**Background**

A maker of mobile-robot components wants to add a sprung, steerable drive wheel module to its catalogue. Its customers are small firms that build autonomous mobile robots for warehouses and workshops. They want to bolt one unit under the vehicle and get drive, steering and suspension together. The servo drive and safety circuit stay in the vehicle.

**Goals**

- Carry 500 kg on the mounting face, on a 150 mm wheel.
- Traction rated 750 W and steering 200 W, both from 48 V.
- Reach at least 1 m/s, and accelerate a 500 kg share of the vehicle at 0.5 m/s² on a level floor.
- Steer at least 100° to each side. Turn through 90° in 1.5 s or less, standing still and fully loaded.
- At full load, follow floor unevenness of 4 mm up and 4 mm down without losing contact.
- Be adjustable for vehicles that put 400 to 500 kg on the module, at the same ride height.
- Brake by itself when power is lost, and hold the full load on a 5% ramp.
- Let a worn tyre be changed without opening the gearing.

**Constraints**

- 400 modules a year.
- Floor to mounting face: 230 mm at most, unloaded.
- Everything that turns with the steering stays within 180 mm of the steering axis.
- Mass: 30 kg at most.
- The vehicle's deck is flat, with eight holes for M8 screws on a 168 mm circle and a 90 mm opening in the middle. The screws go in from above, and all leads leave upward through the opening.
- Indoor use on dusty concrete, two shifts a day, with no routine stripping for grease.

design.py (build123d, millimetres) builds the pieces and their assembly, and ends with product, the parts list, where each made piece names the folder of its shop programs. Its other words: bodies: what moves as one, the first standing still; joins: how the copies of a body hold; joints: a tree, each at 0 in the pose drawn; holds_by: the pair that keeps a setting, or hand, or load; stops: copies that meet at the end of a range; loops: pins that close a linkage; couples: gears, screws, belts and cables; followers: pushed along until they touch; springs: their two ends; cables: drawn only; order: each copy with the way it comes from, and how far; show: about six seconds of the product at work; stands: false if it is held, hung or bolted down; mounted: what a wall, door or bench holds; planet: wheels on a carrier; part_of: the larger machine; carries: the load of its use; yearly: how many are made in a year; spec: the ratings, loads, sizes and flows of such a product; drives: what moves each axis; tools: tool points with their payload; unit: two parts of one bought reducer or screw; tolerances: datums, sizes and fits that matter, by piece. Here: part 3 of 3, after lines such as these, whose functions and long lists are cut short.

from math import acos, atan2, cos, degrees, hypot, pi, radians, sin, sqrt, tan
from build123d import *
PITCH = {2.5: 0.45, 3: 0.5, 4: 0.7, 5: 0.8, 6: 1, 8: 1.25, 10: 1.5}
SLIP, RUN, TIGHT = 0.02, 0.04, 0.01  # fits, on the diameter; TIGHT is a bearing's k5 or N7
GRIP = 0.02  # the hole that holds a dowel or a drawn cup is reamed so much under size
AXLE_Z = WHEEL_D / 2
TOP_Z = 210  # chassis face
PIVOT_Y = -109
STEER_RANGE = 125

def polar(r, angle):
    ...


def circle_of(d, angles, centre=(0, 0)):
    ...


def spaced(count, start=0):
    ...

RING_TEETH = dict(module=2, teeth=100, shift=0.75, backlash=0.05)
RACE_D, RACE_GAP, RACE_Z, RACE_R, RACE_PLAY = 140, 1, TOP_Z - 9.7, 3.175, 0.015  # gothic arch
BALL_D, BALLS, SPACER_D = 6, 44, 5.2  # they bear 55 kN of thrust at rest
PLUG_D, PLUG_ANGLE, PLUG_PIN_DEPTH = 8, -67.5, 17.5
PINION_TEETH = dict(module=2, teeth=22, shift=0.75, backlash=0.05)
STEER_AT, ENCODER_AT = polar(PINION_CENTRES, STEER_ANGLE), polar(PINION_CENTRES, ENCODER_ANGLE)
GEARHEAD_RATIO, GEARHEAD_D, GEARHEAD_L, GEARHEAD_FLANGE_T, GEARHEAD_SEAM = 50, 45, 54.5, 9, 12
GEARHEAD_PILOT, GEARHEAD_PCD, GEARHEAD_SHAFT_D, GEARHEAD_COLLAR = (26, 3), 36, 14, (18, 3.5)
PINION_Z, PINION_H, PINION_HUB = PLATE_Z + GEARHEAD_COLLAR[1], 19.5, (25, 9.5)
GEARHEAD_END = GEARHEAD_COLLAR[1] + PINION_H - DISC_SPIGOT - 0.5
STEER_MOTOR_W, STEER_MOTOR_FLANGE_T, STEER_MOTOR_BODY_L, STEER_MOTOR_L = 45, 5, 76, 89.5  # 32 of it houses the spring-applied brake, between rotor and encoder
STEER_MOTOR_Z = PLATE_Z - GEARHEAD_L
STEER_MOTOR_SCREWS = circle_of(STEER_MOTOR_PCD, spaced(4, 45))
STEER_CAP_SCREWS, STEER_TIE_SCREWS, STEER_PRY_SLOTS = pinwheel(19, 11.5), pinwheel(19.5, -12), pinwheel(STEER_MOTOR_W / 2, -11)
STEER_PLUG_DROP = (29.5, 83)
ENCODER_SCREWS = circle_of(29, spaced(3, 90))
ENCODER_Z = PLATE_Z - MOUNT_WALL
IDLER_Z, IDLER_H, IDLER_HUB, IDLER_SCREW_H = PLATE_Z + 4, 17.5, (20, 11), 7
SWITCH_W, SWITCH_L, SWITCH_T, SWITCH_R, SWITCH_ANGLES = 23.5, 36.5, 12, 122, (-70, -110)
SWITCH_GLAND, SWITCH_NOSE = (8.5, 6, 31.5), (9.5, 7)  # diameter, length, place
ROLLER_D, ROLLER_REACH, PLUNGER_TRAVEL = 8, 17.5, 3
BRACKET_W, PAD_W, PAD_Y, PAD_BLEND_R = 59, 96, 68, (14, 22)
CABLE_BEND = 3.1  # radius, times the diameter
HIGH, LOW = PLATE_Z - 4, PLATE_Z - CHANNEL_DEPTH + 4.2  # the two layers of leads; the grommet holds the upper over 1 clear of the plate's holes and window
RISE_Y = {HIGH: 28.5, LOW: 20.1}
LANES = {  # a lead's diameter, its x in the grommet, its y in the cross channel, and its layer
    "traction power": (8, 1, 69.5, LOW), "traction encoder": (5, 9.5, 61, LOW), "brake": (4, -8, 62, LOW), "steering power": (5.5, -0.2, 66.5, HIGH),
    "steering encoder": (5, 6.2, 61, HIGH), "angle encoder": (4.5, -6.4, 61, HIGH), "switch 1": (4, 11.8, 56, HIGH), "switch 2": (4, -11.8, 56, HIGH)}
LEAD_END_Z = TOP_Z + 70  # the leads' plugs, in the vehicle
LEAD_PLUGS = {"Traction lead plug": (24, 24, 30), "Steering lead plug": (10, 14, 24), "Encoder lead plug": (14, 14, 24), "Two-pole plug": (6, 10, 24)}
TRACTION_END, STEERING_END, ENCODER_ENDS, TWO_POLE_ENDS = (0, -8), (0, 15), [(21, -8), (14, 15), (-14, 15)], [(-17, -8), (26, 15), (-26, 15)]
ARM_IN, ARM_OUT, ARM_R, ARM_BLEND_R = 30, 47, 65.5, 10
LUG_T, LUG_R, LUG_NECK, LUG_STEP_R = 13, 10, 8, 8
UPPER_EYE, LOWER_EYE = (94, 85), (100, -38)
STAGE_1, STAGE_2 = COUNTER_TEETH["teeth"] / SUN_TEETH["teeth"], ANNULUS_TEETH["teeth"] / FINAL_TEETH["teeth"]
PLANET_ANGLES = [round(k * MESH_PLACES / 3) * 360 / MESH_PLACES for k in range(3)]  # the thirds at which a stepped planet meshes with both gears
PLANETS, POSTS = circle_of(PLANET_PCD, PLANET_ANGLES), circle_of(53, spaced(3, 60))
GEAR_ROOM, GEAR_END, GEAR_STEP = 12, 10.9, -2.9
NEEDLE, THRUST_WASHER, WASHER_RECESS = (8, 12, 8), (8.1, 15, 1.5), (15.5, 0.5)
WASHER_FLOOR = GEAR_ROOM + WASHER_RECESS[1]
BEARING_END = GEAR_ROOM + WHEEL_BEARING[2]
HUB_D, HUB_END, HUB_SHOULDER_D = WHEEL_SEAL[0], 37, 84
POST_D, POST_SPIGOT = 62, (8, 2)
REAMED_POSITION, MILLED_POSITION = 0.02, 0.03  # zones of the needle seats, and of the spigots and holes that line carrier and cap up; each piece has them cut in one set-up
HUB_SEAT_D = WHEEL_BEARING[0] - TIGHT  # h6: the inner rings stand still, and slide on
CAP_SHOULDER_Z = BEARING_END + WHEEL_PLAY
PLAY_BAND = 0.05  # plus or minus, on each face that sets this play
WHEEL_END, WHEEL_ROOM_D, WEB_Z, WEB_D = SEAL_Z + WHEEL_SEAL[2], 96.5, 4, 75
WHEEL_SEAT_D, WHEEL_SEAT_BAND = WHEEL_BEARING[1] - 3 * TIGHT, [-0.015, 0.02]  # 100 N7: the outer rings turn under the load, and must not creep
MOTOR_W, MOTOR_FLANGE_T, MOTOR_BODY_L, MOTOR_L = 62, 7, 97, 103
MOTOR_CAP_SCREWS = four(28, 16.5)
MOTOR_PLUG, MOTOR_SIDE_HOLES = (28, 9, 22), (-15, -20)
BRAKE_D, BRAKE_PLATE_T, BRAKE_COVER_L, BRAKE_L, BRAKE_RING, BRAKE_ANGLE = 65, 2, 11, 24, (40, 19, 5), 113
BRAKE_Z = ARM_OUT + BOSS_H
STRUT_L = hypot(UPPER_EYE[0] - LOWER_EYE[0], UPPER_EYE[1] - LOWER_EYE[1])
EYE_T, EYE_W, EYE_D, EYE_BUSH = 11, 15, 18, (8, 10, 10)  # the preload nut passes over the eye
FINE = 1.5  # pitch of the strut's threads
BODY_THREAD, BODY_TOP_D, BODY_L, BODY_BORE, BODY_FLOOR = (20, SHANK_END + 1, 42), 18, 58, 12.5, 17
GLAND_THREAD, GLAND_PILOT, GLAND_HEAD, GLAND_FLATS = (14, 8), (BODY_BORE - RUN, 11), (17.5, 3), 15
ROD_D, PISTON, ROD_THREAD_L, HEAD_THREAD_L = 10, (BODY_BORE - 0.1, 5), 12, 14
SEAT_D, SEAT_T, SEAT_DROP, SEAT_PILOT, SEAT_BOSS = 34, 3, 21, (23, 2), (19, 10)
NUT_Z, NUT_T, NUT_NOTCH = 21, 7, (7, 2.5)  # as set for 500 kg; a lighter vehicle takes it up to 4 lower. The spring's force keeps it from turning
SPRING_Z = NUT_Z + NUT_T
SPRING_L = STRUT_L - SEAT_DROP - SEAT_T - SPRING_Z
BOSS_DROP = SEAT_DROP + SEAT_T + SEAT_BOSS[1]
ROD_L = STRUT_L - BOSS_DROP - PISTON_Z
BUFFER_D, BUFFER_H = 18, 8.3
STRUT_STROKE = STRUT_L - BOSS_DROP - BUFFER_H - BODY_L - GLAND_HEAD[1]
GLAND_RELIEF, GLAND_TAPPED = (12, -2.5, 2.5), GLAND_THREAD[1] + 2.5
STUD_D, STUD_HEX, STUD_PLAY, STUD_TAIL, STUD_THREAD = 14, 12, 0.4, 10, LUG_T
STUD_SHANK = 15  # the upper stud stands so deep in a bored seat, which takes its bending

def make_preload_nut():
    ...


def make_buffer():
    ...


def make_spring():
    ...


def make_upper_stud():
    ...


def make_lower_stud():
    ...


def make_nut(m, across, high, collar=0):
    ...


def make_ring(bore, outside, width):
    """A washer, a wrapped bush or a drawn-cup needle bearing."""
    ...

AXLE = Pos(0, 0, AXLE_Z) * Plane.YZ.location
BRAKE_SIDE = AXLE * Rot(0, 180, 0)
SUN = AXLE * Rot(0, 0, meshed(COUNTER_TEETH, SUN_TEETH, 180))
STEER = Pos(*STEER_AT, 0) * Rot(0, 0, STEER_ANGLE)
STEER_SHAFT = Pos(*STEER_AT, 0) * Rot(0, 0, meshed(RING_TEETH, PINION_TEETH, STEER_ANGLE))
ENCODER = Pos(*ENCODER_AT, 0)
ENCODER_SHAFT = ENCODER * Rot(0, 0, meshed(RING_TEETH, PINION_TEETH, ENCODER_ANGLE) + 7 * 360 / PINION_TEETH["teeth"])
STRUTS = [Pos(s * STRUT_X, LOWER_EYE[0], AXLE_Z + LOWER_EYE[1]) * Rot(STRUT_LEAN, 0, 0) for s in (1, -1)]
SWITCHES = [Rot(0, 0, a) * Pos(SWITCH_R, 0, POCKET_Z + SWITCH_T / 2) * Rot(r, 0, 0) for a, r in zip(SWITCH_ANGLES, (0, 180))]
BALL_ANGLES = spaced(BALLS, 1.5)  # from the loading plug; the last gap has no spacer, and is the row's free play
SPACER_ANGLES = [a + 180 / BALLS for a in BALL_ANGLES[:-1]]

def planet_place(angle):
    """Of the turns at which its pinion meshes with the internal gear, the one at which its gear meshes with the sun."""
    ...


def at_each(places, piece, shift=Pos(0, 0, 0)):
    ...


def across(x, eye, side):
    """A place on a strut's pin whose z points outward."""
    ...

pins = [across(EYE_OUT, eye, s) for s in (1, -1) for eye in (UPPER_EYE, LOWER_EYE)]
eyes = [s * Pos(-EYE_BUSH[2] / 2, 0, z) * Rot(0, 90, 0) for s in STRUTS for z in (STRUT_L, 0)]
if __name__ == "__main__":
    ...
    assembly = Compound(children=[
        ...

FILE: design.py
        *at_each(STRUTS, make_preload_nut(), Pos(0, 0, NUT_Z)),  # Preload nut
        *at_each(STRUTS, make_buffer(), Pos(0, 0, STRUT_L - BOSS_DROP - BUFFER_H)),  # Buffer
        *at_each(STRUTS, make_spring(), Pos(0, 0, SPRING_Z)),  # Spring
        *at_each(eyes, make_ring(*EYE_BUSH)),  # Eye bush
        *at_each([across(BRACKET_W / 2, UPPER_EYE, s) for s in (1, -1)], make_upper_stud()),  # Upper stud
        *at_each([across(ARM_IN + LUG_T, LOWER_EYE, s) for s in (1, -1)], make_lower_stud()),  # Lower stud
        *at_each(pins, make_ring(6.4, 12, 1.6)),  # Stud washer
        *at_each(pins, make_nut(6, 10, 5.2, 1.8), Pos(0, 0, 1.6)),  # Stud nut
    ])


# ================================================================ the product
def all_of(name, count):
    return [f"{name}-{k + 1}" for k in range(count)]


def made(folder, material, finish, **more):
    return {"folder": folder, "material": material, "finish": finish, **more}


def bought(name, finish="blackened steel", **more):
    return {"bought": name, "finish": finish, **more}


def thread(male, d, z0, z1, at=(0, 0), pitch=None):
    return {"male": male, "d": d, "pitch": pitch or PITCH[d], "from": [*at, z0], "to": [*at, z1]}


def tapped(m, points, z0, z1):
    return [thread(False, m, z0, z1, at) for at in points]


def point(place, z=0):
    return list((place * Pos(0, 0, z)).position)


def held(points, z, d, size, position):
    return [{"at": [*at, z], "d": d, "size": size, "position": position} for at in points]


def hub_tolerances(posts, joint_z, shoulder_z):
    """Datums: the face that seats in the arm, the wheel bearing's seat, and the first post."""
    datums = [[0, POST_D / 2, HUB_END], [0, HUB_SEAT_D / 2, BEARING_END - 1], posts[0]["at"]]
    needles = held(PLANETS, WASHER_FLOOR + NEEDLE[2] / 2, NEEDLE[1] - GRIP, "H7", REAMED_POSITION)
    faces = [{"at": at, "place": PLAY_BAND} for at in ([POSTS[1][0] + POST_SPIGOT[0] / 2 + 1, 0, joint_z], [0, HUB_SHOULDER_D / 2 - 1, shoulder_z])]
    return {"general": "ISO 2768-mK", "datums": datums, "features": [*posts, *needles, *faces]}


def wheel_tolerances():
    """Datums: the web that the gear lies on, and the bearing's seat on the motor's side."""
    seats = [{"at": [0, WHEEL_SEAT_D / 2, side * (BEARING_END - 1)], "size": WHEEL_SEAT_BAND} for side in (1, -1)]
    shoulders = [{"at": [0, WHEEL_SEAT_D / 2 - 1, side * GEAR_ROOM], "place": PLAY_BAND} for side in (1, -1)]
    return {"general": "ISO 2768-mK", "datums": [[0, (WEB_D + WHEEL_ROOM_D) / 4, WEB_Z], seats[0]["at"]], "features": [*seats, *shoulders]}


def hinge(name, on, moves, at, axis, **more):
    return {"name": name, "type": "hinge", "on": on, "moves": moves, "at": at, "axis": axis, **more}


def put(copies, way=None, travel=40, **more):
    return {"put": [copies] if isinstance(copies, str) else copies, **({"from": way, "travel": travel} if way else {}), **more}


def group(name, *steps):
    return {"group": name, "steps": list(steps)}


def loading():
    """Balls and spacers go in by turns through the plug's hole, and are pushed round the raceway."""
    places = sorted([*zip(BALL_ANGLES, all_of("Ball", BALLS)), *zip(SPACER_ANGLES, all_of("Ball spacer", BALLS - 1))], reverse=True)
    return [put(name, [*polar(-1, PLUG_ANGLE), 0], 35, turn={"at": [0, 0, RACE_Z], "axis": UP, "angle": -angle}) for angle, name in places]


def strut_steps(k):
    """Head and gland are tightened first; the spring then goes on over the lower eye, and the nut winds it up."""
    up = STRUTS[k - 1].z_axis.direction
    up, down = list(up), list(-up)
    return group(f"strut {k}", put(f"Strut rod-{k}"), put(f"Strut gland-{k}", up, 70), put(f"Buffer-{k}", up), put(f"Strut head-{k}", up), put(f"Strut body-{k}", down),
                 put([f"Eye bush-{2 * k - 1}", f"Eye bush-{2 * k}"], RIGHT), put(f"Spring-{k}", down, 120), put(f"Preload nut-{k}", down, 50))


def lead(name, plug, side, *corners, on_arm=0):
    """A cable through these rounded corners, from x = side along its lane, through the grommet, up the window and across the steering joint to its plug.
    Its first on_arm bends ride on the swing arm."""
    d, x, y, z = LANES[name]
    points = [Vector(c) for c in (*corners, (side, y, z), (x, y, z), (x, RISE_Y[z], z), (x, RISE_Y[z], TOP_Z))]
    ways = [(b - a).normalized() for a, b in zip(points, points[1:])]
    through = [("arm" if on_arm else "turret", points[0], ways[0])]
    for k, (corner, before, after) in enumerate(zip(points[1:], ways, ways[1:])):
        body, reach = "arm" if k < on_arm else "turret", CABLE_BEND * d * tan(radians(before.get_angle(after)) / 2)
        through += [(body, corner - before * reach, before), (body, corner + after * reach, after)]
    through.append(("chassis", (*plug, LEAD_END_Z), UP))
    return {"d": d, "finish": "black rubber", "through": [[body, list(at), list(way)] for body, at, way in through]}


def switch_lead(k, side):
    gland = SWITCHES[k] * Pos(SWITCH_GLAND[2], -SWITCH_W / 2 - SWITCH_GLAND[1], 0)
    z = gland.position.Z
    return lead(f"switch {k + 1}", TWO_POLE_ENDS[k + 1], side * 87.5, gland.position, (gland * Pos(0, -20, 0)).position, (side * 17, -133, z), (side * 17, -115, HIGH),
                (side * 17, -96, HIGH), (side * 87.5, -31, HIGH))


UP, DOWN, RIGHT, LEFT = [0, 0, 1], [0, 0, -1], [1, 0, 0], [-1, 0, 0]
PLUG_X, PLUG_Z = ARM_OUT + MOTOR_L - 1 - MOTOR_PLUG[2], AXLE_Z + MOTOR_W / 2 + MOTOR_PLUG[1] / 2
POWER_PLUG = STEER * Pos(0, STEER_MOTOR_W / 2 + 5.5, STEER_MOTOR_Z - STEER_PLUG_DROP[0] + 13)
SIGNAL_PLUG = STEER * Pos(-7, STEER_MOTOR_W / 2 + 4.5, STEER_MOTOR_Z - STEER_PLUG_DROP[1] - 2)
SIGNAL_RISE = point(SIGNAL_PLUG * Pos(-18, 0))[:2]
ENCODER_RISE = (ENCODER_AT[0] + 23, ENCODER_AT[1] + 25.5)
ALLOY, CASE, C45, FREE = "alloy steel 42CrMo4", "case-hardening steel 16MnCr5", "steel C45", "free-cutting steel 11SMnPb30"
TRACTION = "servo motor 48 V 750 W 3000 rpm 2.4 Nm IP65, with 2500-line encoder and plug"
STEERING = "servo motor 48 V 200 W 3000 rpm 0.64 Nm IP65, with spring-applied brake 24 V 0.7 Nm, encoder and plugs"
GEARHEAD = "planetary gearbox 50:1, 28 Nm rated, 45 Nm peak, with keyed input hub"
BRAKE_UNIT = "spring-applied brake 24 V 4 Nm, with hand release"
ENCODER_UNIT = "absolute multi-turn encoder 38 mm, 24 V"
SWITCH_UNIT = "limit switch with roller plunger, normally closed, 24 V"
WHEEL_BEARING_UNIT = "ball bearing 61816 80x100x10, clearance C3"
TIES = [*all_of("Lead tie", 2), "Motor lead tie-1", "Brake lead tie-1"]
PLUGS = ["Traction lead plug-1", "Steering lead plug-1", *all_of("Encoder lead plug", 3), *all_of("Two-pole plug", 3)]
STRUT_UP = list(STRUTS[0].z_axis.direction)

product = {
    "name": "Sprung steerable AMR drive wheel module, 150 mm",
    "yearly": 400,
    "part_of": "autonomous mobile robot",
    "stands": False,
    "mounted": ["Ring gear-1"],
    "pieces": {
        "Ring gear": made("ring_gear", ALLOY, "blackened steel"),
        "Inner ring": made("inner_ring", ALLOY, "steel"),
        "Loading plug": made("loading_plug", ALLOY, "steel"),
        "Striker": made("striker", "structural steel S355", "zinc steel"),
        "Steering plate": made("steering_plate", "structural steel S355", "zinc steel"),
        "Stop block": made("stop_block", C45, "blackened steel"),
        "Steering pinion": made("steering_pinion", ALLOY, "blackened steel"),
        "Pinion disc": made("pinion_disc", FREE, "zinc steel"),
        "Encoder mount": made("encoder_mount", "aluminium 6061-T6", "aluminium"),
        "Encoder pinion": made("encoder_pinion", "acetal (POM)", "#dcdedf plastic"),
        "Bracket": made("bracket", "ductile iron", "zinc steel", threads=[
            {**thread(False, 10, 0, 0), "from": [s * (BRACKET_W / 2 - STUD_SHANK), *UPPER_EYE], "to": [0, *UPPER_EYE]} for s in (1, -1)]),
        "Pivot pin": made("pivot_pin", ALLOY, "blackened steel"),
        "Motor arm": made("motor_arm", "structural steel S355", "zinc steel", threads=tapped(10, [LOWER_EYE], LUG_T, 0)),
        "Brake arm": made("brake_arm", "structural steel S355", "zinc steel", threads=tapped(10, [(-LOWER_EYE[0], LOWER_EYE[1])], LUG_T, 0)),
        "Carrier": made("carrier", C45, "steel"),
        "Carrier cap": made("carrier_cap", C45, "steel"),
        "Sun coupling": made("sun_coupling", CASE, "steel"),
        "Sun shaft": made("sun_shaft", CASE, "steel"),
        "Brake shaft": made("brake_shaft", CASE, "steel"),
        "Countershaft": made("countershaft", CASE, "steel"),
        "Counter gear": made("counter_gear", CASE, "steel"),
        "Internal gear": made("internal_gear", ALLOY, "steel"),
        "Wheel hub": made("wheel_hub", C45, "blackened steel"),
        "Rim": made("rim", C45, "blackened steel"),
        "Tread": made("tread", "TPU", "#a06a28 plastic"),
        "Strut body": made("strut_body", C45, "zinc steel", threads=[
            thread(True, BODY_THREAD[0], BODY_THREAD[2], BODY_THREAD[1], pitch=FINE), thread(False, GLAND_THREAD[0], BODY_L, BODY_L - GLAND_TAPPED, pitch=FINE)]),
        "Strut gland": made("strut_gland", "phosphor bronze", "bronze", threads=[thread(True, GLAND_THREAD[0], 0, -GLAND_THREAD[1], pitch=FINE)]),
        "Strut rod": made("strut_rod", "stainless steel 303", "steel", threads=[thread(True, 8, ROD_L, ROD_L + ROD_THREAD_L)]),
        "Strut head": made("strut_head", ALLOY, "zinc steel", threads=[thread(False, 8, -BOSS_DROP, HEAD_THREAD_L - BOSS_DROP)]),
        "Preload nut": made("preload_nut", FREE, "zinc steel", threads=[thread(False, BODY_THREAD[0], 0, NUT_T + SEAT_PILOT[1], pitch=FINE)]),
        "Buffer": made("buffer", "TPU", "#c8a04a plastic"),
        "Spring": made("spring", "spring steel", "black paint"),
        "Upper stud": made("upper_stud", ALLOY, "zinc steel", threads=[thread(True, 10, -STUD_SHANK, -STUD_SHANK - STUD_THREAD)]),
        "Lower stud": made("lower_stud", ALLOY, "zinc steel", threads=[thread(True, 10, 0, -STUD_THREAD)]),
        "Traction motor": bought(TRACTION, "#38393b paint", grams=1500, threads=tapped(3, MOTOR_CAP_SCREWS, MOTOR_BODY_L, MOTOR_BODY_L - 14)),
        "Traction rotor": bought(TRACTION, "steel", grams=470),
        "Traction plug": bought(TRACTION, "light grey plastic", grams=15),
        "Brake": bought(BRAKE_UNIT, "#303133 paint", grams=480),
        "Brake rotor": bought(BRAKE_UNIT, grams=45),
        "Brake ring": bought(BRAKE_UNIT, "zinc steel", grams=35),
        "Brake lever": bought(BRAKE_UNIT, "zinc steel", grams=20),
        "Steering motor": bought(STEERING, "#38393b paint", grams=770, threads=tapped(2.5, STEER_CAP_SCREWS, -STEER_MOTOR_L, 12 - STEER_MOTOR_L)),
        "Steering rotor": bought(STEERING, "steel", grams=105),
        "Steering tie screw": bought(STEERING, "steel", grams=0.3),
        "Steering power plug": bought(STEERING, "light grey plastic", grams=10),
        "Steering signal plug": bought(STEERING, "light grey plastic", grams=5),
        "Gearhead": bought(GEARHEAD, "aluminium", grams=340, threads=tapped(4, circle_of(GEARHEAD_PCD, spaced(4, 45)), 0, -9) + tapped(3, STEER_MOTOR_SCREWS, -GEARHEAD_L, 8 - GEARHEAD_L)),
        "Gearhead input": bought(GEARHEAD, "steel", grams=40),
        "Gearhead output": bought(GEARHEAD, "steel", grams=160, threads=[thread(False, 4, GEARHEAD_END, GEARHEAD_END - 10)]),
        "Encoder": bought(ENCODER_UNIT, "dark grey paint", grams=80, threads=tapped(3, ENCODER_SCREWS, 0, -8)),
        "Encoder shaft": bought(ENCODER_UNIT, "steel", grams=25),
        "Limit switch": bought(SWITCH_UNIT, "#4a7fb8 plastic", grams=35),
        "Switch plunger": bought(SWITCH_UNIT, "steel", grams=5),
        "Traction lead plug": bought("keyed latching plug, 4 poles, 60 A", "black plastic", grams=25),
        "Steering lead plug": bought("keyed latching plug, 6 poles, 13 A", "black plastic", grams=5),
        "Encoder lead plug": bought("coded latching plug, 9 poles, 5 A", "black plastic", grams=6),
        "Two-pole plug": bought("coded latching plug, 2 poles, 5 A", "black plastic", grams=2),
        **{name: bought(f"cable tie with M5 screw eye, {length} long", "black plastic", material="PA6", grams=1)
           for name, length in (("Lead tie", 110), ("Motor lead tie", 200), ("Brake lead tie", 150))},
        "Cable grommet": bought("slit multi-hole cable grommet 30x17x5, for 8 leads", "black rubber", material="rubber NBR"),
        "Wheel bearing inner": bought(WHEEL_BEARING_UNIT, "steel", grams=60),
        "Wheel bearing outer": bought(WHEEL_BEARING_UNIT, "steel", grams=90),
        "Input bearing inner": bought("BEARING 6805", "steel"),
        "Input bearing outer": bought("BEARING 6805", "steel"),
        "Tail bearing inner": bought("BEARING 6802", "steel"),
        "Tail bearing outer": bought("BEARING 6802", "steel"),
        "Needle bearing": bought("needle bearing HK0808 8x12x8", "steel", grams=3),
        "Thrust washer": bought("thrust washer 8x15x1.5", "bronze", material="phosphor bronze"),
        "Pivot bush": bought("PTFE-lined wrapped flanged bush 18x20x22", "bronze", material="phosphor bronze"),
        "Eye bush": bought("PTFE-lined wrapped bush 8x10x10", "bronze", material="phosphor bronze"),
        "Wheel seal": bought("shaft seal 90x105x6", "black rubber", material="rubber NBR"),
        "Input seal": bought("shaft seal 25x35x5", "black rubber", material="rubber NBR"),
        "Tail seal": bought("shaft seal 12x22x6", "black rubber", material="rubber NBR"),
        "Slewing seal": bought("lip seal strip for slewing rings", "black rubber", material="rubber NBR"),
        "Hub O-ring": bought("ORING 87x1.5", "black rubber"),
        "Ball": bought("BALL 6", "steel"),
        "Ball spacer": bought("slewing ring spacer for 6 mm balls", "white plastic", material="PA6"),
        "Grease nipple": bought("grease nipple DIN 71412 M6", "zinc steel", threads=[thread(True, 6, 0.2, -5.5)]),
        "Encoder insert": bought("INSERT M3x4", "brass"),
        "Pinion key": bought("parallel key DIN 6885 B 5x5x16", "steel"),
        "Brake key": bought("parallel key DIN 6885 A 3x3x12", "steel"),
        "Steering key": bought("parallel key DIN 6885 A 3x3x12", "steel"),
        "Counter key": bought("parallel key DIN 6885 A 3x3x6", "steel"),
        "Motor key": bought("parallel key DIN 6885 A 5x5x16", "steel"),
        "Plug pin": bought("spring pin ISO 8752 3x16", material="spring steel"),
        "Pivot circlip": bought("circlip DIN 471 18x1.2", flexible=True),
        "Brake circlip": bought("circlip DIN 471 10x1", flexible=True),
        "Encoder circlip": bought("circlip DIN 471 8x0.8", flexible=True),
        **{name: bought(size, "steel") for name, size in {
            "Ring dowel": "ISO2338 5x12", "Bracket dowel": "ISO2338 5x12", "Hub dowel": "ISO2338 5x12", "Gear dowel": "ISO2338 4x12", "Stop dowel": "ISO2338 4x8",
            "Ring screw": "ISO4762 M6x20", "Bracket screw": "ISO10642 M6x16", "Pinion screw": "ISO10642 M4x12", "Switch screw": "ISO4762 M3x20", "Switch nut": "ISO10511 M3",
            "Stop screw": "ISO4762 M3x12", "Mount screw": "ISO7380 M4x12", "Encoder screw": "ISO10642 M3x10", "Tie screw": "ISO4762 M5x8",
            "Steering cap screw": "ISO4762 M2.5x8", "Motor cap screw": "ISO4762 M3x12", "Stud washer": "ISO7089 M6", "Stud nut": "ISO7040 M6"}.items()},
        **{name: bought(size) for name, size in {
            "Striker screw": "ISO10642 M4x10", "Gearhead screw": "ISO4762 M4x12", "Steering motor screw": "ISO4762 M3x12", "Encoder set screw": "ISO4026 M3x6",
            "Pivot set screw": "ISO4026 M5x6", "Hub screw": "ISO4762 M5x12", "Cap screw": "ISO4762 M6x16", "Post screw": "ISO4762 M5x25", "Fill plug": "ISO4026 M6x6",
            "Gear screw": "ISO7380 M4x10", "Rim screw": "ISO4762 M4x40", "Motor screw": "ISO4762 M5x16", "Brake screw": "ISO4762 M4x30"}.items()},
    },
    "bodies": {
        "chassis": ["Ring gear-1", "Striker-1", *all_of("Striker screw", 4), *PLUGS],
        "turret": ["Inner ring-1", *all_of("Ball", BALLS), *all_of("Ball spacer", BALLS - 1), *all_of("Slewing seal", 2), "Loading plug-1", "Plug pin-1", "Grease nipple-1",
                   *all_of("Ring screw", 8), *all_of("Ring dowel", 2), "Steering plate-1", "Stop block-1", *all_of("Stop screw", 2), *all_of("Stop dowel", 2), *all_of("Limit switch", 2),
                   *all_of("Switch screw", 4), *all_of("Switch nut", 4), "Gearhead-1", *all_of("Gearhead screw", 4), "Steering motor-1", "Steering power plug-1",
                   "Steering signal plug-1", *all_of("Steering motor screw", 4), *all_of("Steering cap screw", 4), "Encoder mount-1", *all_of("Mount screw", 4), "Encoder-1",
                   *all_of("Encoder screw", 3), "Bracket-1", *all_of("Bracket screw", 8), *all_of("Bracket dowel", 2), *all_of("Steering tie screw", 4),
                   *TIES, *all_of("Tie screw", 4), "Cable grommet-1", *all_of("Pivot bush", 2), *all_of("Upper stud", 2), "Stud washer-1", "Stud washer-3", "Stud nut-1", "Stud nut-3"],
        "pinion": ["Steering pinion-1", "Pinion key-1", "Pinion disc-1", "Pinion screw-1", "Gearhead output-1"],
        "steering rotor": ["Steering rotor-1", "Steering key-1", "Gearhead input-1"],
        "encoder": ["Encoder shaft-1", "Encoder pinion-1", "Encoder insert-1", "Encoder set screw-1", "Encoder circlip-1"],
        **{f"plunger {k}": [f"Switch plunger-{k}"] for k in (1, 2)},
        "arm": ["Motor arm-1", "Brake arm-1", "Pivot pin-1", "Pivot circlip-1", "Pivot set screw-1", *all_of("Hub screw", 8), *all_of("Cap screw", 6), "Hub dowel-1",
                *all_of("Hub O-ring", 2), "Carrier-1", "Carrier cap-1", *all_of("Post screw", 3), "Fill plug-1", *all_of("Needle bearing", 6), *all_of("Thrust washer", 6),
                "Input bearing outer-1", *all_of("Tail bearing outer", 2), "Input seal-1", "Tail seal-1", *all_of("Wheel bearing inner", 2), "Traction motor-1", "Traction plug-1",
                *all_of("Motor screw", 4), *all_of("Motor cap screw", 4), "Brake-1", "Brake ring-1", "Brake lever-1", *all_of("Brake screw", 3), *all_of("Lower stud", 2),
                "Stud washer-2", "Stud washer-4", "Stud nut-2", "Stud nut-4"],
        "wheel": ["Wheel hub-1", "Rim-1", "Tread-1", *all_of("Rim screw", 8), "Internal gear-1", *all_of("Gear screw", 6), *all_of("Gear dowel", 2),
                  *all_of("Wheel bearing outer", 2), *all_of("Wheel seal", 2)],
        **{f"planet {k}": [f"Countershaft-{k}", f"Counter gear-{k}", f"Counter key-{k}"] for k in (1, 2, 3)},
        "sun": ["Sun coupling-1", "Sun shaft-1", "Brake shaft-1", "Traction rotor-1", "Motor key-1", "Brake rotor-1", "Brake key-1", "Brake circlip-1",
                "Input bearing inner-1", *all_of("Tail bearing inner", 2)],
        **{f"strut rod {k}": [f"Strut head-{k}", f"Strut rod-{k}", f"Buffer-{k}", f"Eye bush-{2 * k - 1}"] for k in (1, 2)},
        **{f"strut body {k}": [f"Strut body-{k}", f"Strut gland-{k}", f"Preload nut-{k}", f"Spring-{k}", f"Eye bush-{2 * k}"] for k in (1, 2)},
    },
    "joins": [
        ["Tread-1", "Rim-1", "overmould"],
        *[[a, b, "press"] for a, b in [
            ("Plug pin-1", "Inner ring-1"), ("Input bearing outer-1", "Carrier-1"), ("Input bearing inner-1", "Sun coupling-1"), ("Hub dowel-1", "Carrier-1"),
            ("Input seal-1", "Carrier-1"), ("Tail seal-1", "Carrier cap-1"), ("Encoder insert-1", "Encoder pinion-1"),
            *[(copy, holder) for name, holder in (
                ("Ring dowel", "Steering plate-1"), ("Stop dowel", "Steering plate-1"), ("Bracket dowel", "Bracket-1"), ("Pivot bush", "Bracket-1"),
                ("Tail bearing outer", "Carrier cap-1"), ("Tail bearing inner", "Brake shaft-1"),
                ("Gear dowel", "Wheel hub-1"), ("Wheel bearing outer", "Wheel hub-1"), ("Wheel seal", "Wheel hub-1")) for copy in all_of(name, 2)],
            *[(copy, "Carrier-1" if k < 3 else "Carrier cap-1") for k, copy in enumerate(all_of("Needle bearing", 6))],
            *zip(all_of("Counter gear", 3), all_of("Countershaft", 3)), *zip(all_of("Buffer", 2), all_of("Strut rod", 2)),
            *zip(all_of("Eye bush", 4), ("Strut head-1", "Strut body-1", "Strut head-2", "Strut body-2"))]],
    ],
    "tolerances": {
        "Carrier": hub_tolerances(held(POSTS, -GEAR_ROOM - POST_SPIGOT[1] / 2, POST_SPIGOT[0] - SLIP, "h7", MILLED_POSITION), -GEAR_ROOM, BEARING_END),
        "Carrier cap": hub_tolerances(held(POSTS, GEAR_ROOM + POST_SPIGOT[1] / 2, POST_SPIGOT[0], "H7", REAMED_POSITION), GEAR_ROOM, CAP_SHOULDER_Z),
        "Wheel hub": wheel_tolerances(),
    },
    "joints": [
        hinge("steer", "chassis", "turret", [0, 0, RACE_Z], UP, range=[-STEER_RANGE, STEER_RANGE]),
        hinge("swing", "turret", "arm", [0, PIVOT_Y, AXLE_Z], RIGHT),  # 0 to 5.5 degrees, 10.4 mm at the wheel: the struts set its range
        hinge("wheel", "arm", "wheel", point(AXLE), RIGHT),
        *[hinge(f"planet {k + 1}", "arm", f"planet {k + 1}", point(AXLE * Pos(*at)), RIGHT) for k, at in enumerate(PLANETS)],
        hinge("sun", "arm", "sun", point(AXLE), RIGHT),
        hinge("pinion", "turret", "pinion", point(STEER, PINION_Z), UP),
        hinge("steering rotor", "turret", "steering rotor", point(STEER, STEER_MOTOR_Z), UP),
        hinge("encoder", "turret", "encoder", point(ENCODER, IDLER_Z), UP),
        *[{"name": f"plunger {k + 1}", "type": "slide", "on": "turret", "moves": f"plunger {k + 1}", "at": point(SWITCHES[k]), "axis": [*polar(1, a), 0], "range": [0, PLUNGER_TRAVEL]}
          for k, a in enumerate(SWITCH_ANGLES)],
        *[hinge(f"strut lean {k + 1}", "turret", f"strut rod {k + 1}", point(strut, STRUT_L), RIGHT) for k, strut in enumerate(STRUTS)],
        *[{"name": f"strut stroke {k + 1}", "type": "slide", "on": f"strut rod {k + 1}", "moves": f"strut body {k + 1}", "at": point(strut, BODY_L), "axis": STRUT_UP,
           "range": [0, STRUT_STROKE], "holds_by": "load"}
          for k, strut in enumerate(STRUTS)],
    ],
    "loops": [{"between": [f"strut body {k + 1}", "arm"], "at": point(strut), "axis": RIGHT} for k, strut in enumerate(STRUTS)],
    "stops": [{"joint": f"strut stroke {k}", "at": at, "between": [f"{name}-{k}", f"Strut gland-{k}"]} for at, name in ((0, "Strut rod"), (STRUT_STROKE, "Buffer")) for k in (1, 2)],
    "springs": [{"copy": f"Spring-{k + 1}", "from": [f"strut body {k + 1}", point(strut, SPRING_Z)], "to": [f"strut rod {k + 1}", point(strut, SPRING_Z + SPRING_L)]}
                for k, strut in enumerate(STRUTS)],
    "couples": [
        *[{"follows": f"planet {k}", "drive": "wheel", "ratio": STAGE_2, "between": [f"Countershaft-{k}", "Internal gear-1"]} for k in (1, 2, 3)],
        {"follows": "sun", "drive": "planet 1", "ratio": -STAGE_1, "between": ["Sun shaft-1", "Counter gear-1"]},
        {"follows": "pinion", "drive": "steer", "ratio": RING_TEETH["teeth"] / PINION_TEETH["teeth"], "between": ["Steering pinion-1", "Ring gear-1"], "planet": True},
        {"follows": "encoder", "drive": "steer", "ratio": RING_TEETH["teeth"] / PINION_TEETH["teeth"], "between": ["Encoder pinion-1", "Ring gear-1"], "planet": True},
        {"follows": "steering rotor", "drive": "pinion", "ratio": GEARHEAD_RATIO, "between": ["Gearhead input-1", "Gearhead output-1"], "unit": True},
    ],
    "followers": [{"joint": f"plunger {k}", "between": [f"Switch plunger-{k}", "Striker-1"], "toward": -1} for k in (1, 2)],
    # Steering: 6 A give 28 Nm at the pinion, and the drive's limit of 9 A gives 43, under the gearhead's 45; x 100/22 x 0.97. The loaded tread scrubs at about 50.
    # Wheel: the drive's limit of 46 A gives 6.1 Nm, x 21 x 0.89. The rated 40 Nm pull 530 N; 500 kg at 0.5 m/s2 take 340.
    "drives": [
        {"joint": "steer", "by": ["Steering motor-1", "Steering rotor-1"], "rated": 120, "peak": 190, "speed": 79, "brake": True},
        {"joint": "wheel", "by": ["Traction motor-1", "Traction rotor-1"], "rated": 40, "peak": 114, "speed": 857, "brake": True},
    ],
    "tools": [{"on": "Ring gear-1", "at": [0, 0, TOP_Z], "payload_kg": 500}],
    "carries": [{"on": ["Tread-1"], "newtons": 4905, "way": UP}],
    # The two-axis servo drive, the fuses and the safety circuit are the vehicle's.
    # Each lead is tied under the plate, is gripped by the grommet, and runs unbroken through the slewing ring to a plug of its own on that drive.
    # Above the window the leads share a braided sleeve and lie 0.7 m long in a loose loop, which takes the steering's twist at 180 degrees a metre; drawn short
    #   48 V battery, 24 A rated, fused at 30 A: traction axis 18 A, limited to 46 A, 3 x 2.5 mm2 and earth, 60 A plug;
    #     steering axis 6 A, limited to 9 A to spare the gearhead, 3 x 0.75 mm2 and earth, with 2 x 0.25 mm2 for its brake, 13 A plug;
    #     these six thin-walled cores, 1.5 across at most, bundle to 4.5 under a sheath of 0.5
    #   24 V, 1.5 A, fused at 2 A: wheel brake's coil 0.85 A, 2 x 0.5 mm2, and steering brake's 0.3 A, each from its axis's brake output; angle encoder 0.1 A, 6 cores and shield; limit switches, 2 cores each, to the drive's limit inputs
    #   5 V, 0.3 A from the drive: both motor encoders, 8 cores each, and the shield on the plug's ninth pole
    #   The vehicle's stop button removes both torques and both brakes' 24 V, so that their springs apply them.
    "cables": [
        lead("traction power", TRACTION_END, 84, (PLUG_X, 7, PLUG_Z), (84, 7, PLUG_Z), on_arm=1),
        lead("traction encoder", ENCODER_ENDS[0], 75, (PLUG_X, -7, PLUG_Z), (75, -7, PLUG_Z), on_arm=1),
        lead("brake", TWO_POLE_ENDS[0], -74, point(BRAKE_SIDE * Pos(*polar(BRAKE_D / 2, 195), BRAKE_Z + 18)), (-74, 62, 58), on_arm=1),
        lead("steering power", STEERING_END, 98.2, point(POWER_PLUG), (*point(POWER_PLUG)[:2], HIGH), (98.2, -15, HIGH)),
        lead("steering encoder", ENCODER_ENDS[1], 92.5, point(SIGNAL_PLUG), point(SIGNAL_PLUG * Pos(-18, 0)), (*SIGNAL_RISE, HIGH), (92.5, -10, HIGH)),
        lead("angle encoder", ENCODER_ENDS[2], -93, (*ENCODER_AT, ENCODER_Z - 55), (*ENCODER_AT, ENCODER_Z - 75), (*ENCODER_RISE, ENCODER_Z - 75), (*ENCODER_RISE, HIGH),
             (-93, -36, HIGH)),
        switch_lead(0, 1),
        switch_lead(1, -1),
    ],
    # Gears and raceways are greased as they go in. Bearings are pressed on their shafts first, and then into their seats by the outer ring.
    # The tail seal goes in last, over a sleeve on the keyseat.
    "order": [
        put("Bracket-1"), put("Pivot bush-1", RIGHT), put("Pivot bush-2", LEFT), put("Upper stud-1", RIGHT), put("Upper stud-2", LEFT),
        put(all_of("Bracket dowel", 2), UP), put("Cable grommet-1", UP),
        put("Steering plate-1", UP), put(all_of("Bracket screw", 8), UP), put(all_of("Ring dowel", 2), UP),
        put(TIES, DOWN), put(all_of("Tie screw", 4), DOWN), put(all_of("Stop dowel", 2), UP), put("Stop block-1", UP), put(all_of("Stop screw", 2), UP),
        *[put([f"Limit switch-{k}", f"Switch plunger-{k}"], UP) for k in (1, 2)], put(all_of("Switch screw", 4), UP), put(all_of("Switch nut", 4), DOWN),
        group("angle encoder", put("Encoder mount-1"), put(["Encoder-1", "Encoder shaft-1"], DOWN, 70), put(all_of("Encoder screw", 3), UP)),
        put("@angle encoder", DOWN), put(all_of("Mount screw", 4), UP),
        group("slewing ring", put("Inner ring-1"), put("Slewing seal-1", DOWN), put("Slewing seal-2", UP), put("Ring gear-1", UP), *loading(),
              put("Loading plug-1", [*polar(-1, PLUG_ANGLE), 0], 30), put("Plug pin-1", DOWN), put("Grease nipple-1", DOWN, 15),
              put("Striker-1", DOWN), put(all_of("Striker screw", 4), DOWN)),
        put("@slewing ring", UP), put(all_of("Ring screw", 8), UP),
        group("encoder pinion", put("Encoder pinion-1"), put("Encoder insert-1", list(ENCODER_SHAFT.x_axis.direction), 8)),
        put("@encoder pinion", UP), put("Encoder set screw-1", list(ENCODER_SHAFT.x_axis.direction), 8), put("Encoder circlip-1", UP, 10),
        *[group(f"planet {k + 1}", put(f"Countershaft-{k + 1}"), put(f"Counter key-{k + 1}", list(planet_place(a).x_axis.direction), 10), put(f"Counter gear-{k + 1}", LEFT))
          for k, a in enumerate(PLANET_ANGLES)],
        group("wheel", put("Wheel hub-1"), put("Internal gear-1", LEFT, 50), put(all_of("Gear dowel", 2), RIGHT), put(all_of("Gear screw", 6), RIGHT),
              put(["Wheel bearing inner-1", "Wheel bearing outer-1"], RIGHT), put("Wheel seal-1", RIGHT)),
        group("tyre", put("Rim-1"), put("Tread-1", in_place="poured")),
        group("coupling", put("Sun coupling-1"), put(["Input bearing inner-1", "Input bearing outer-1"], RIGHT)),

        group("brake shaft", put("Brake shaft-1"), *[put([f"Tail bearing inner-{k}", f"Tail bearing outer-{k}"], LEFT, 65) for k in (1, 2)]),
        group("cap", put("Carrier cap-1"), put(all_of("Needle bearing", 6)[3:], RIGHT), put("@brake shaft", RIGHT, 65)),
        group("traction motor", put(["Traction motor-1", "Traction rotor-1", "Traction plug-1"]), put(all_of("Motor cap screw", 4), RIGHT),
              put("Motor key-1", list(SUN.x_axis.direction), 10)),
        group("swing arm", put("Carrier-1"), put(all_of("Needle bearing", 3), LEFT, 50), put("@coupling", LEFT, 70), put("Input seal-1", RIGHT), put("Sun shaft-1", LEFT, 50),
              put(all_of("Thrust washer", 3), LEFT, 90), put("@wheel", LEFT, 110), *[put(f"@planet {k}", LEFT, 100) for k in (1, 2, 3)],
              put(all_of("Thrust washer", 6)[3:], LEFT, 70), put(["Wheel bearing inner-2", "Wheel bearing outer-2"], LEFT, 70), put("Wheel seal-2", LEFT, 70),
              put("@cap", LEFT, 70), put(all_of("Post screw", 3), LEFT, 70), put("Tail seal-1", LEFT, 50), put("Brake key-1", list(SUN.x_axis.direction), 10), put("Fill plug-1", LEFT),
              put("@tyre", LEFT, 100), put(all_of("Rim screw", 8), LEFT, 70), put(["Hub O-ring-1", "Hub dowel-1"], RIGHT), put("Hub O-ring-2", LEFT),
              put("Motor arm-1", RIGHT), put(all_of("Hub screw", 8), RIGHT), put("Lower stud-1", RIGHT), put("@traction motor", RIGHT), put(all_of("Motor screw", 4), RIGHT, 130)),
        put("@swing arm", DOWN, 120), put("Pivot pin-1", RIGHT, 110), put("Pivot set screw-1", DOWN, 15),
        put("Brake arm-1", LEFT), put(all_of("Cap screw", 6), LEFT), put("Pivot circlip-1", LEFT, 10), put("Lower stud-2", LEFT),
        put(["Brake-1", "Brake rotor-1", "Brake ring-1", "Brake lever-1"], LEFT), put(all_of("Brake screw", 3), LEFT), put("Brake circlip-1", LEFT, 20),
        strut_steps(1), put("@strut 1", RIGHT), strut_steps(2), put("@strut 2", LEFT),
        *[put([f"{name}-{k}" for k in pair], way, 20) for pair, way in (((1, 2), RIGHT), ((3, 4), LEFT)) for name in ("Stud washer", "Stud nut")],
        group("steering drive", put(["Steering motor-1", "Steering rotor-1", "Steering power plug-1", "Steering signal plug-1", *all_of("Steering tie screw", 4)]),
              put(all_of("Steering cap screw", 4), DOWN),
              put("Steering key-1", list(STEER.x_axis.direction), 10), put(["Gearhead-1", "Gearhead input-1", "Gearhead output-1"], UP),
              put(all_of("Steering motor screw", 4), DOWN, 112), put("Pinion key-1", list(STEER_SHAFT.x_axis.direction), 10)),
        put("@steering drive", DOWN, 140), put(all_of("Gearhead screw", 4), UP), put("Steering pinion-1", UP), put("Pinion disc-1", UP), put("Pinion screw-1", UP),
        put(PLUGS, UP),
    ],
    "show": [
        {"move": {"wheel": 360, "strut stroke 1": 9.5}, "seconds": 1},
        {"move": {"steer": 122, "wheel": 900}, "seconds": 1.8},
        {"move": {"strut stroke 1": 19.8, "wheel": 1080}, "seconds": 0.4},
        {"move": {"strut stroke 1": 4, "wheel": 1260}, "seconds": 0.4},
        {"move": {"steer": -60, "strut stroke 1": 9.5, "wheel": 1980}, "seconds": 2.4},
        {"move": {"steer": 0, "strut stroke 1": 0, "wheel": 2160}, "seconds": 1},
    ],
    "spec": {"grams": 26000, "volts": 48, "watts": 950, "size": [None, None, LEAD_END_Z + LEAD_PLUGS["Traction lead plug"][2]], "mates": [["Ring gear-1", "PCD 168"]],
             "loads": [{"on": "Tread-1", "newtons": 4905, "way": UP, "at": [0, 0, 0]}, {"joint": "wheel", "newton_metres": 114}]},
}
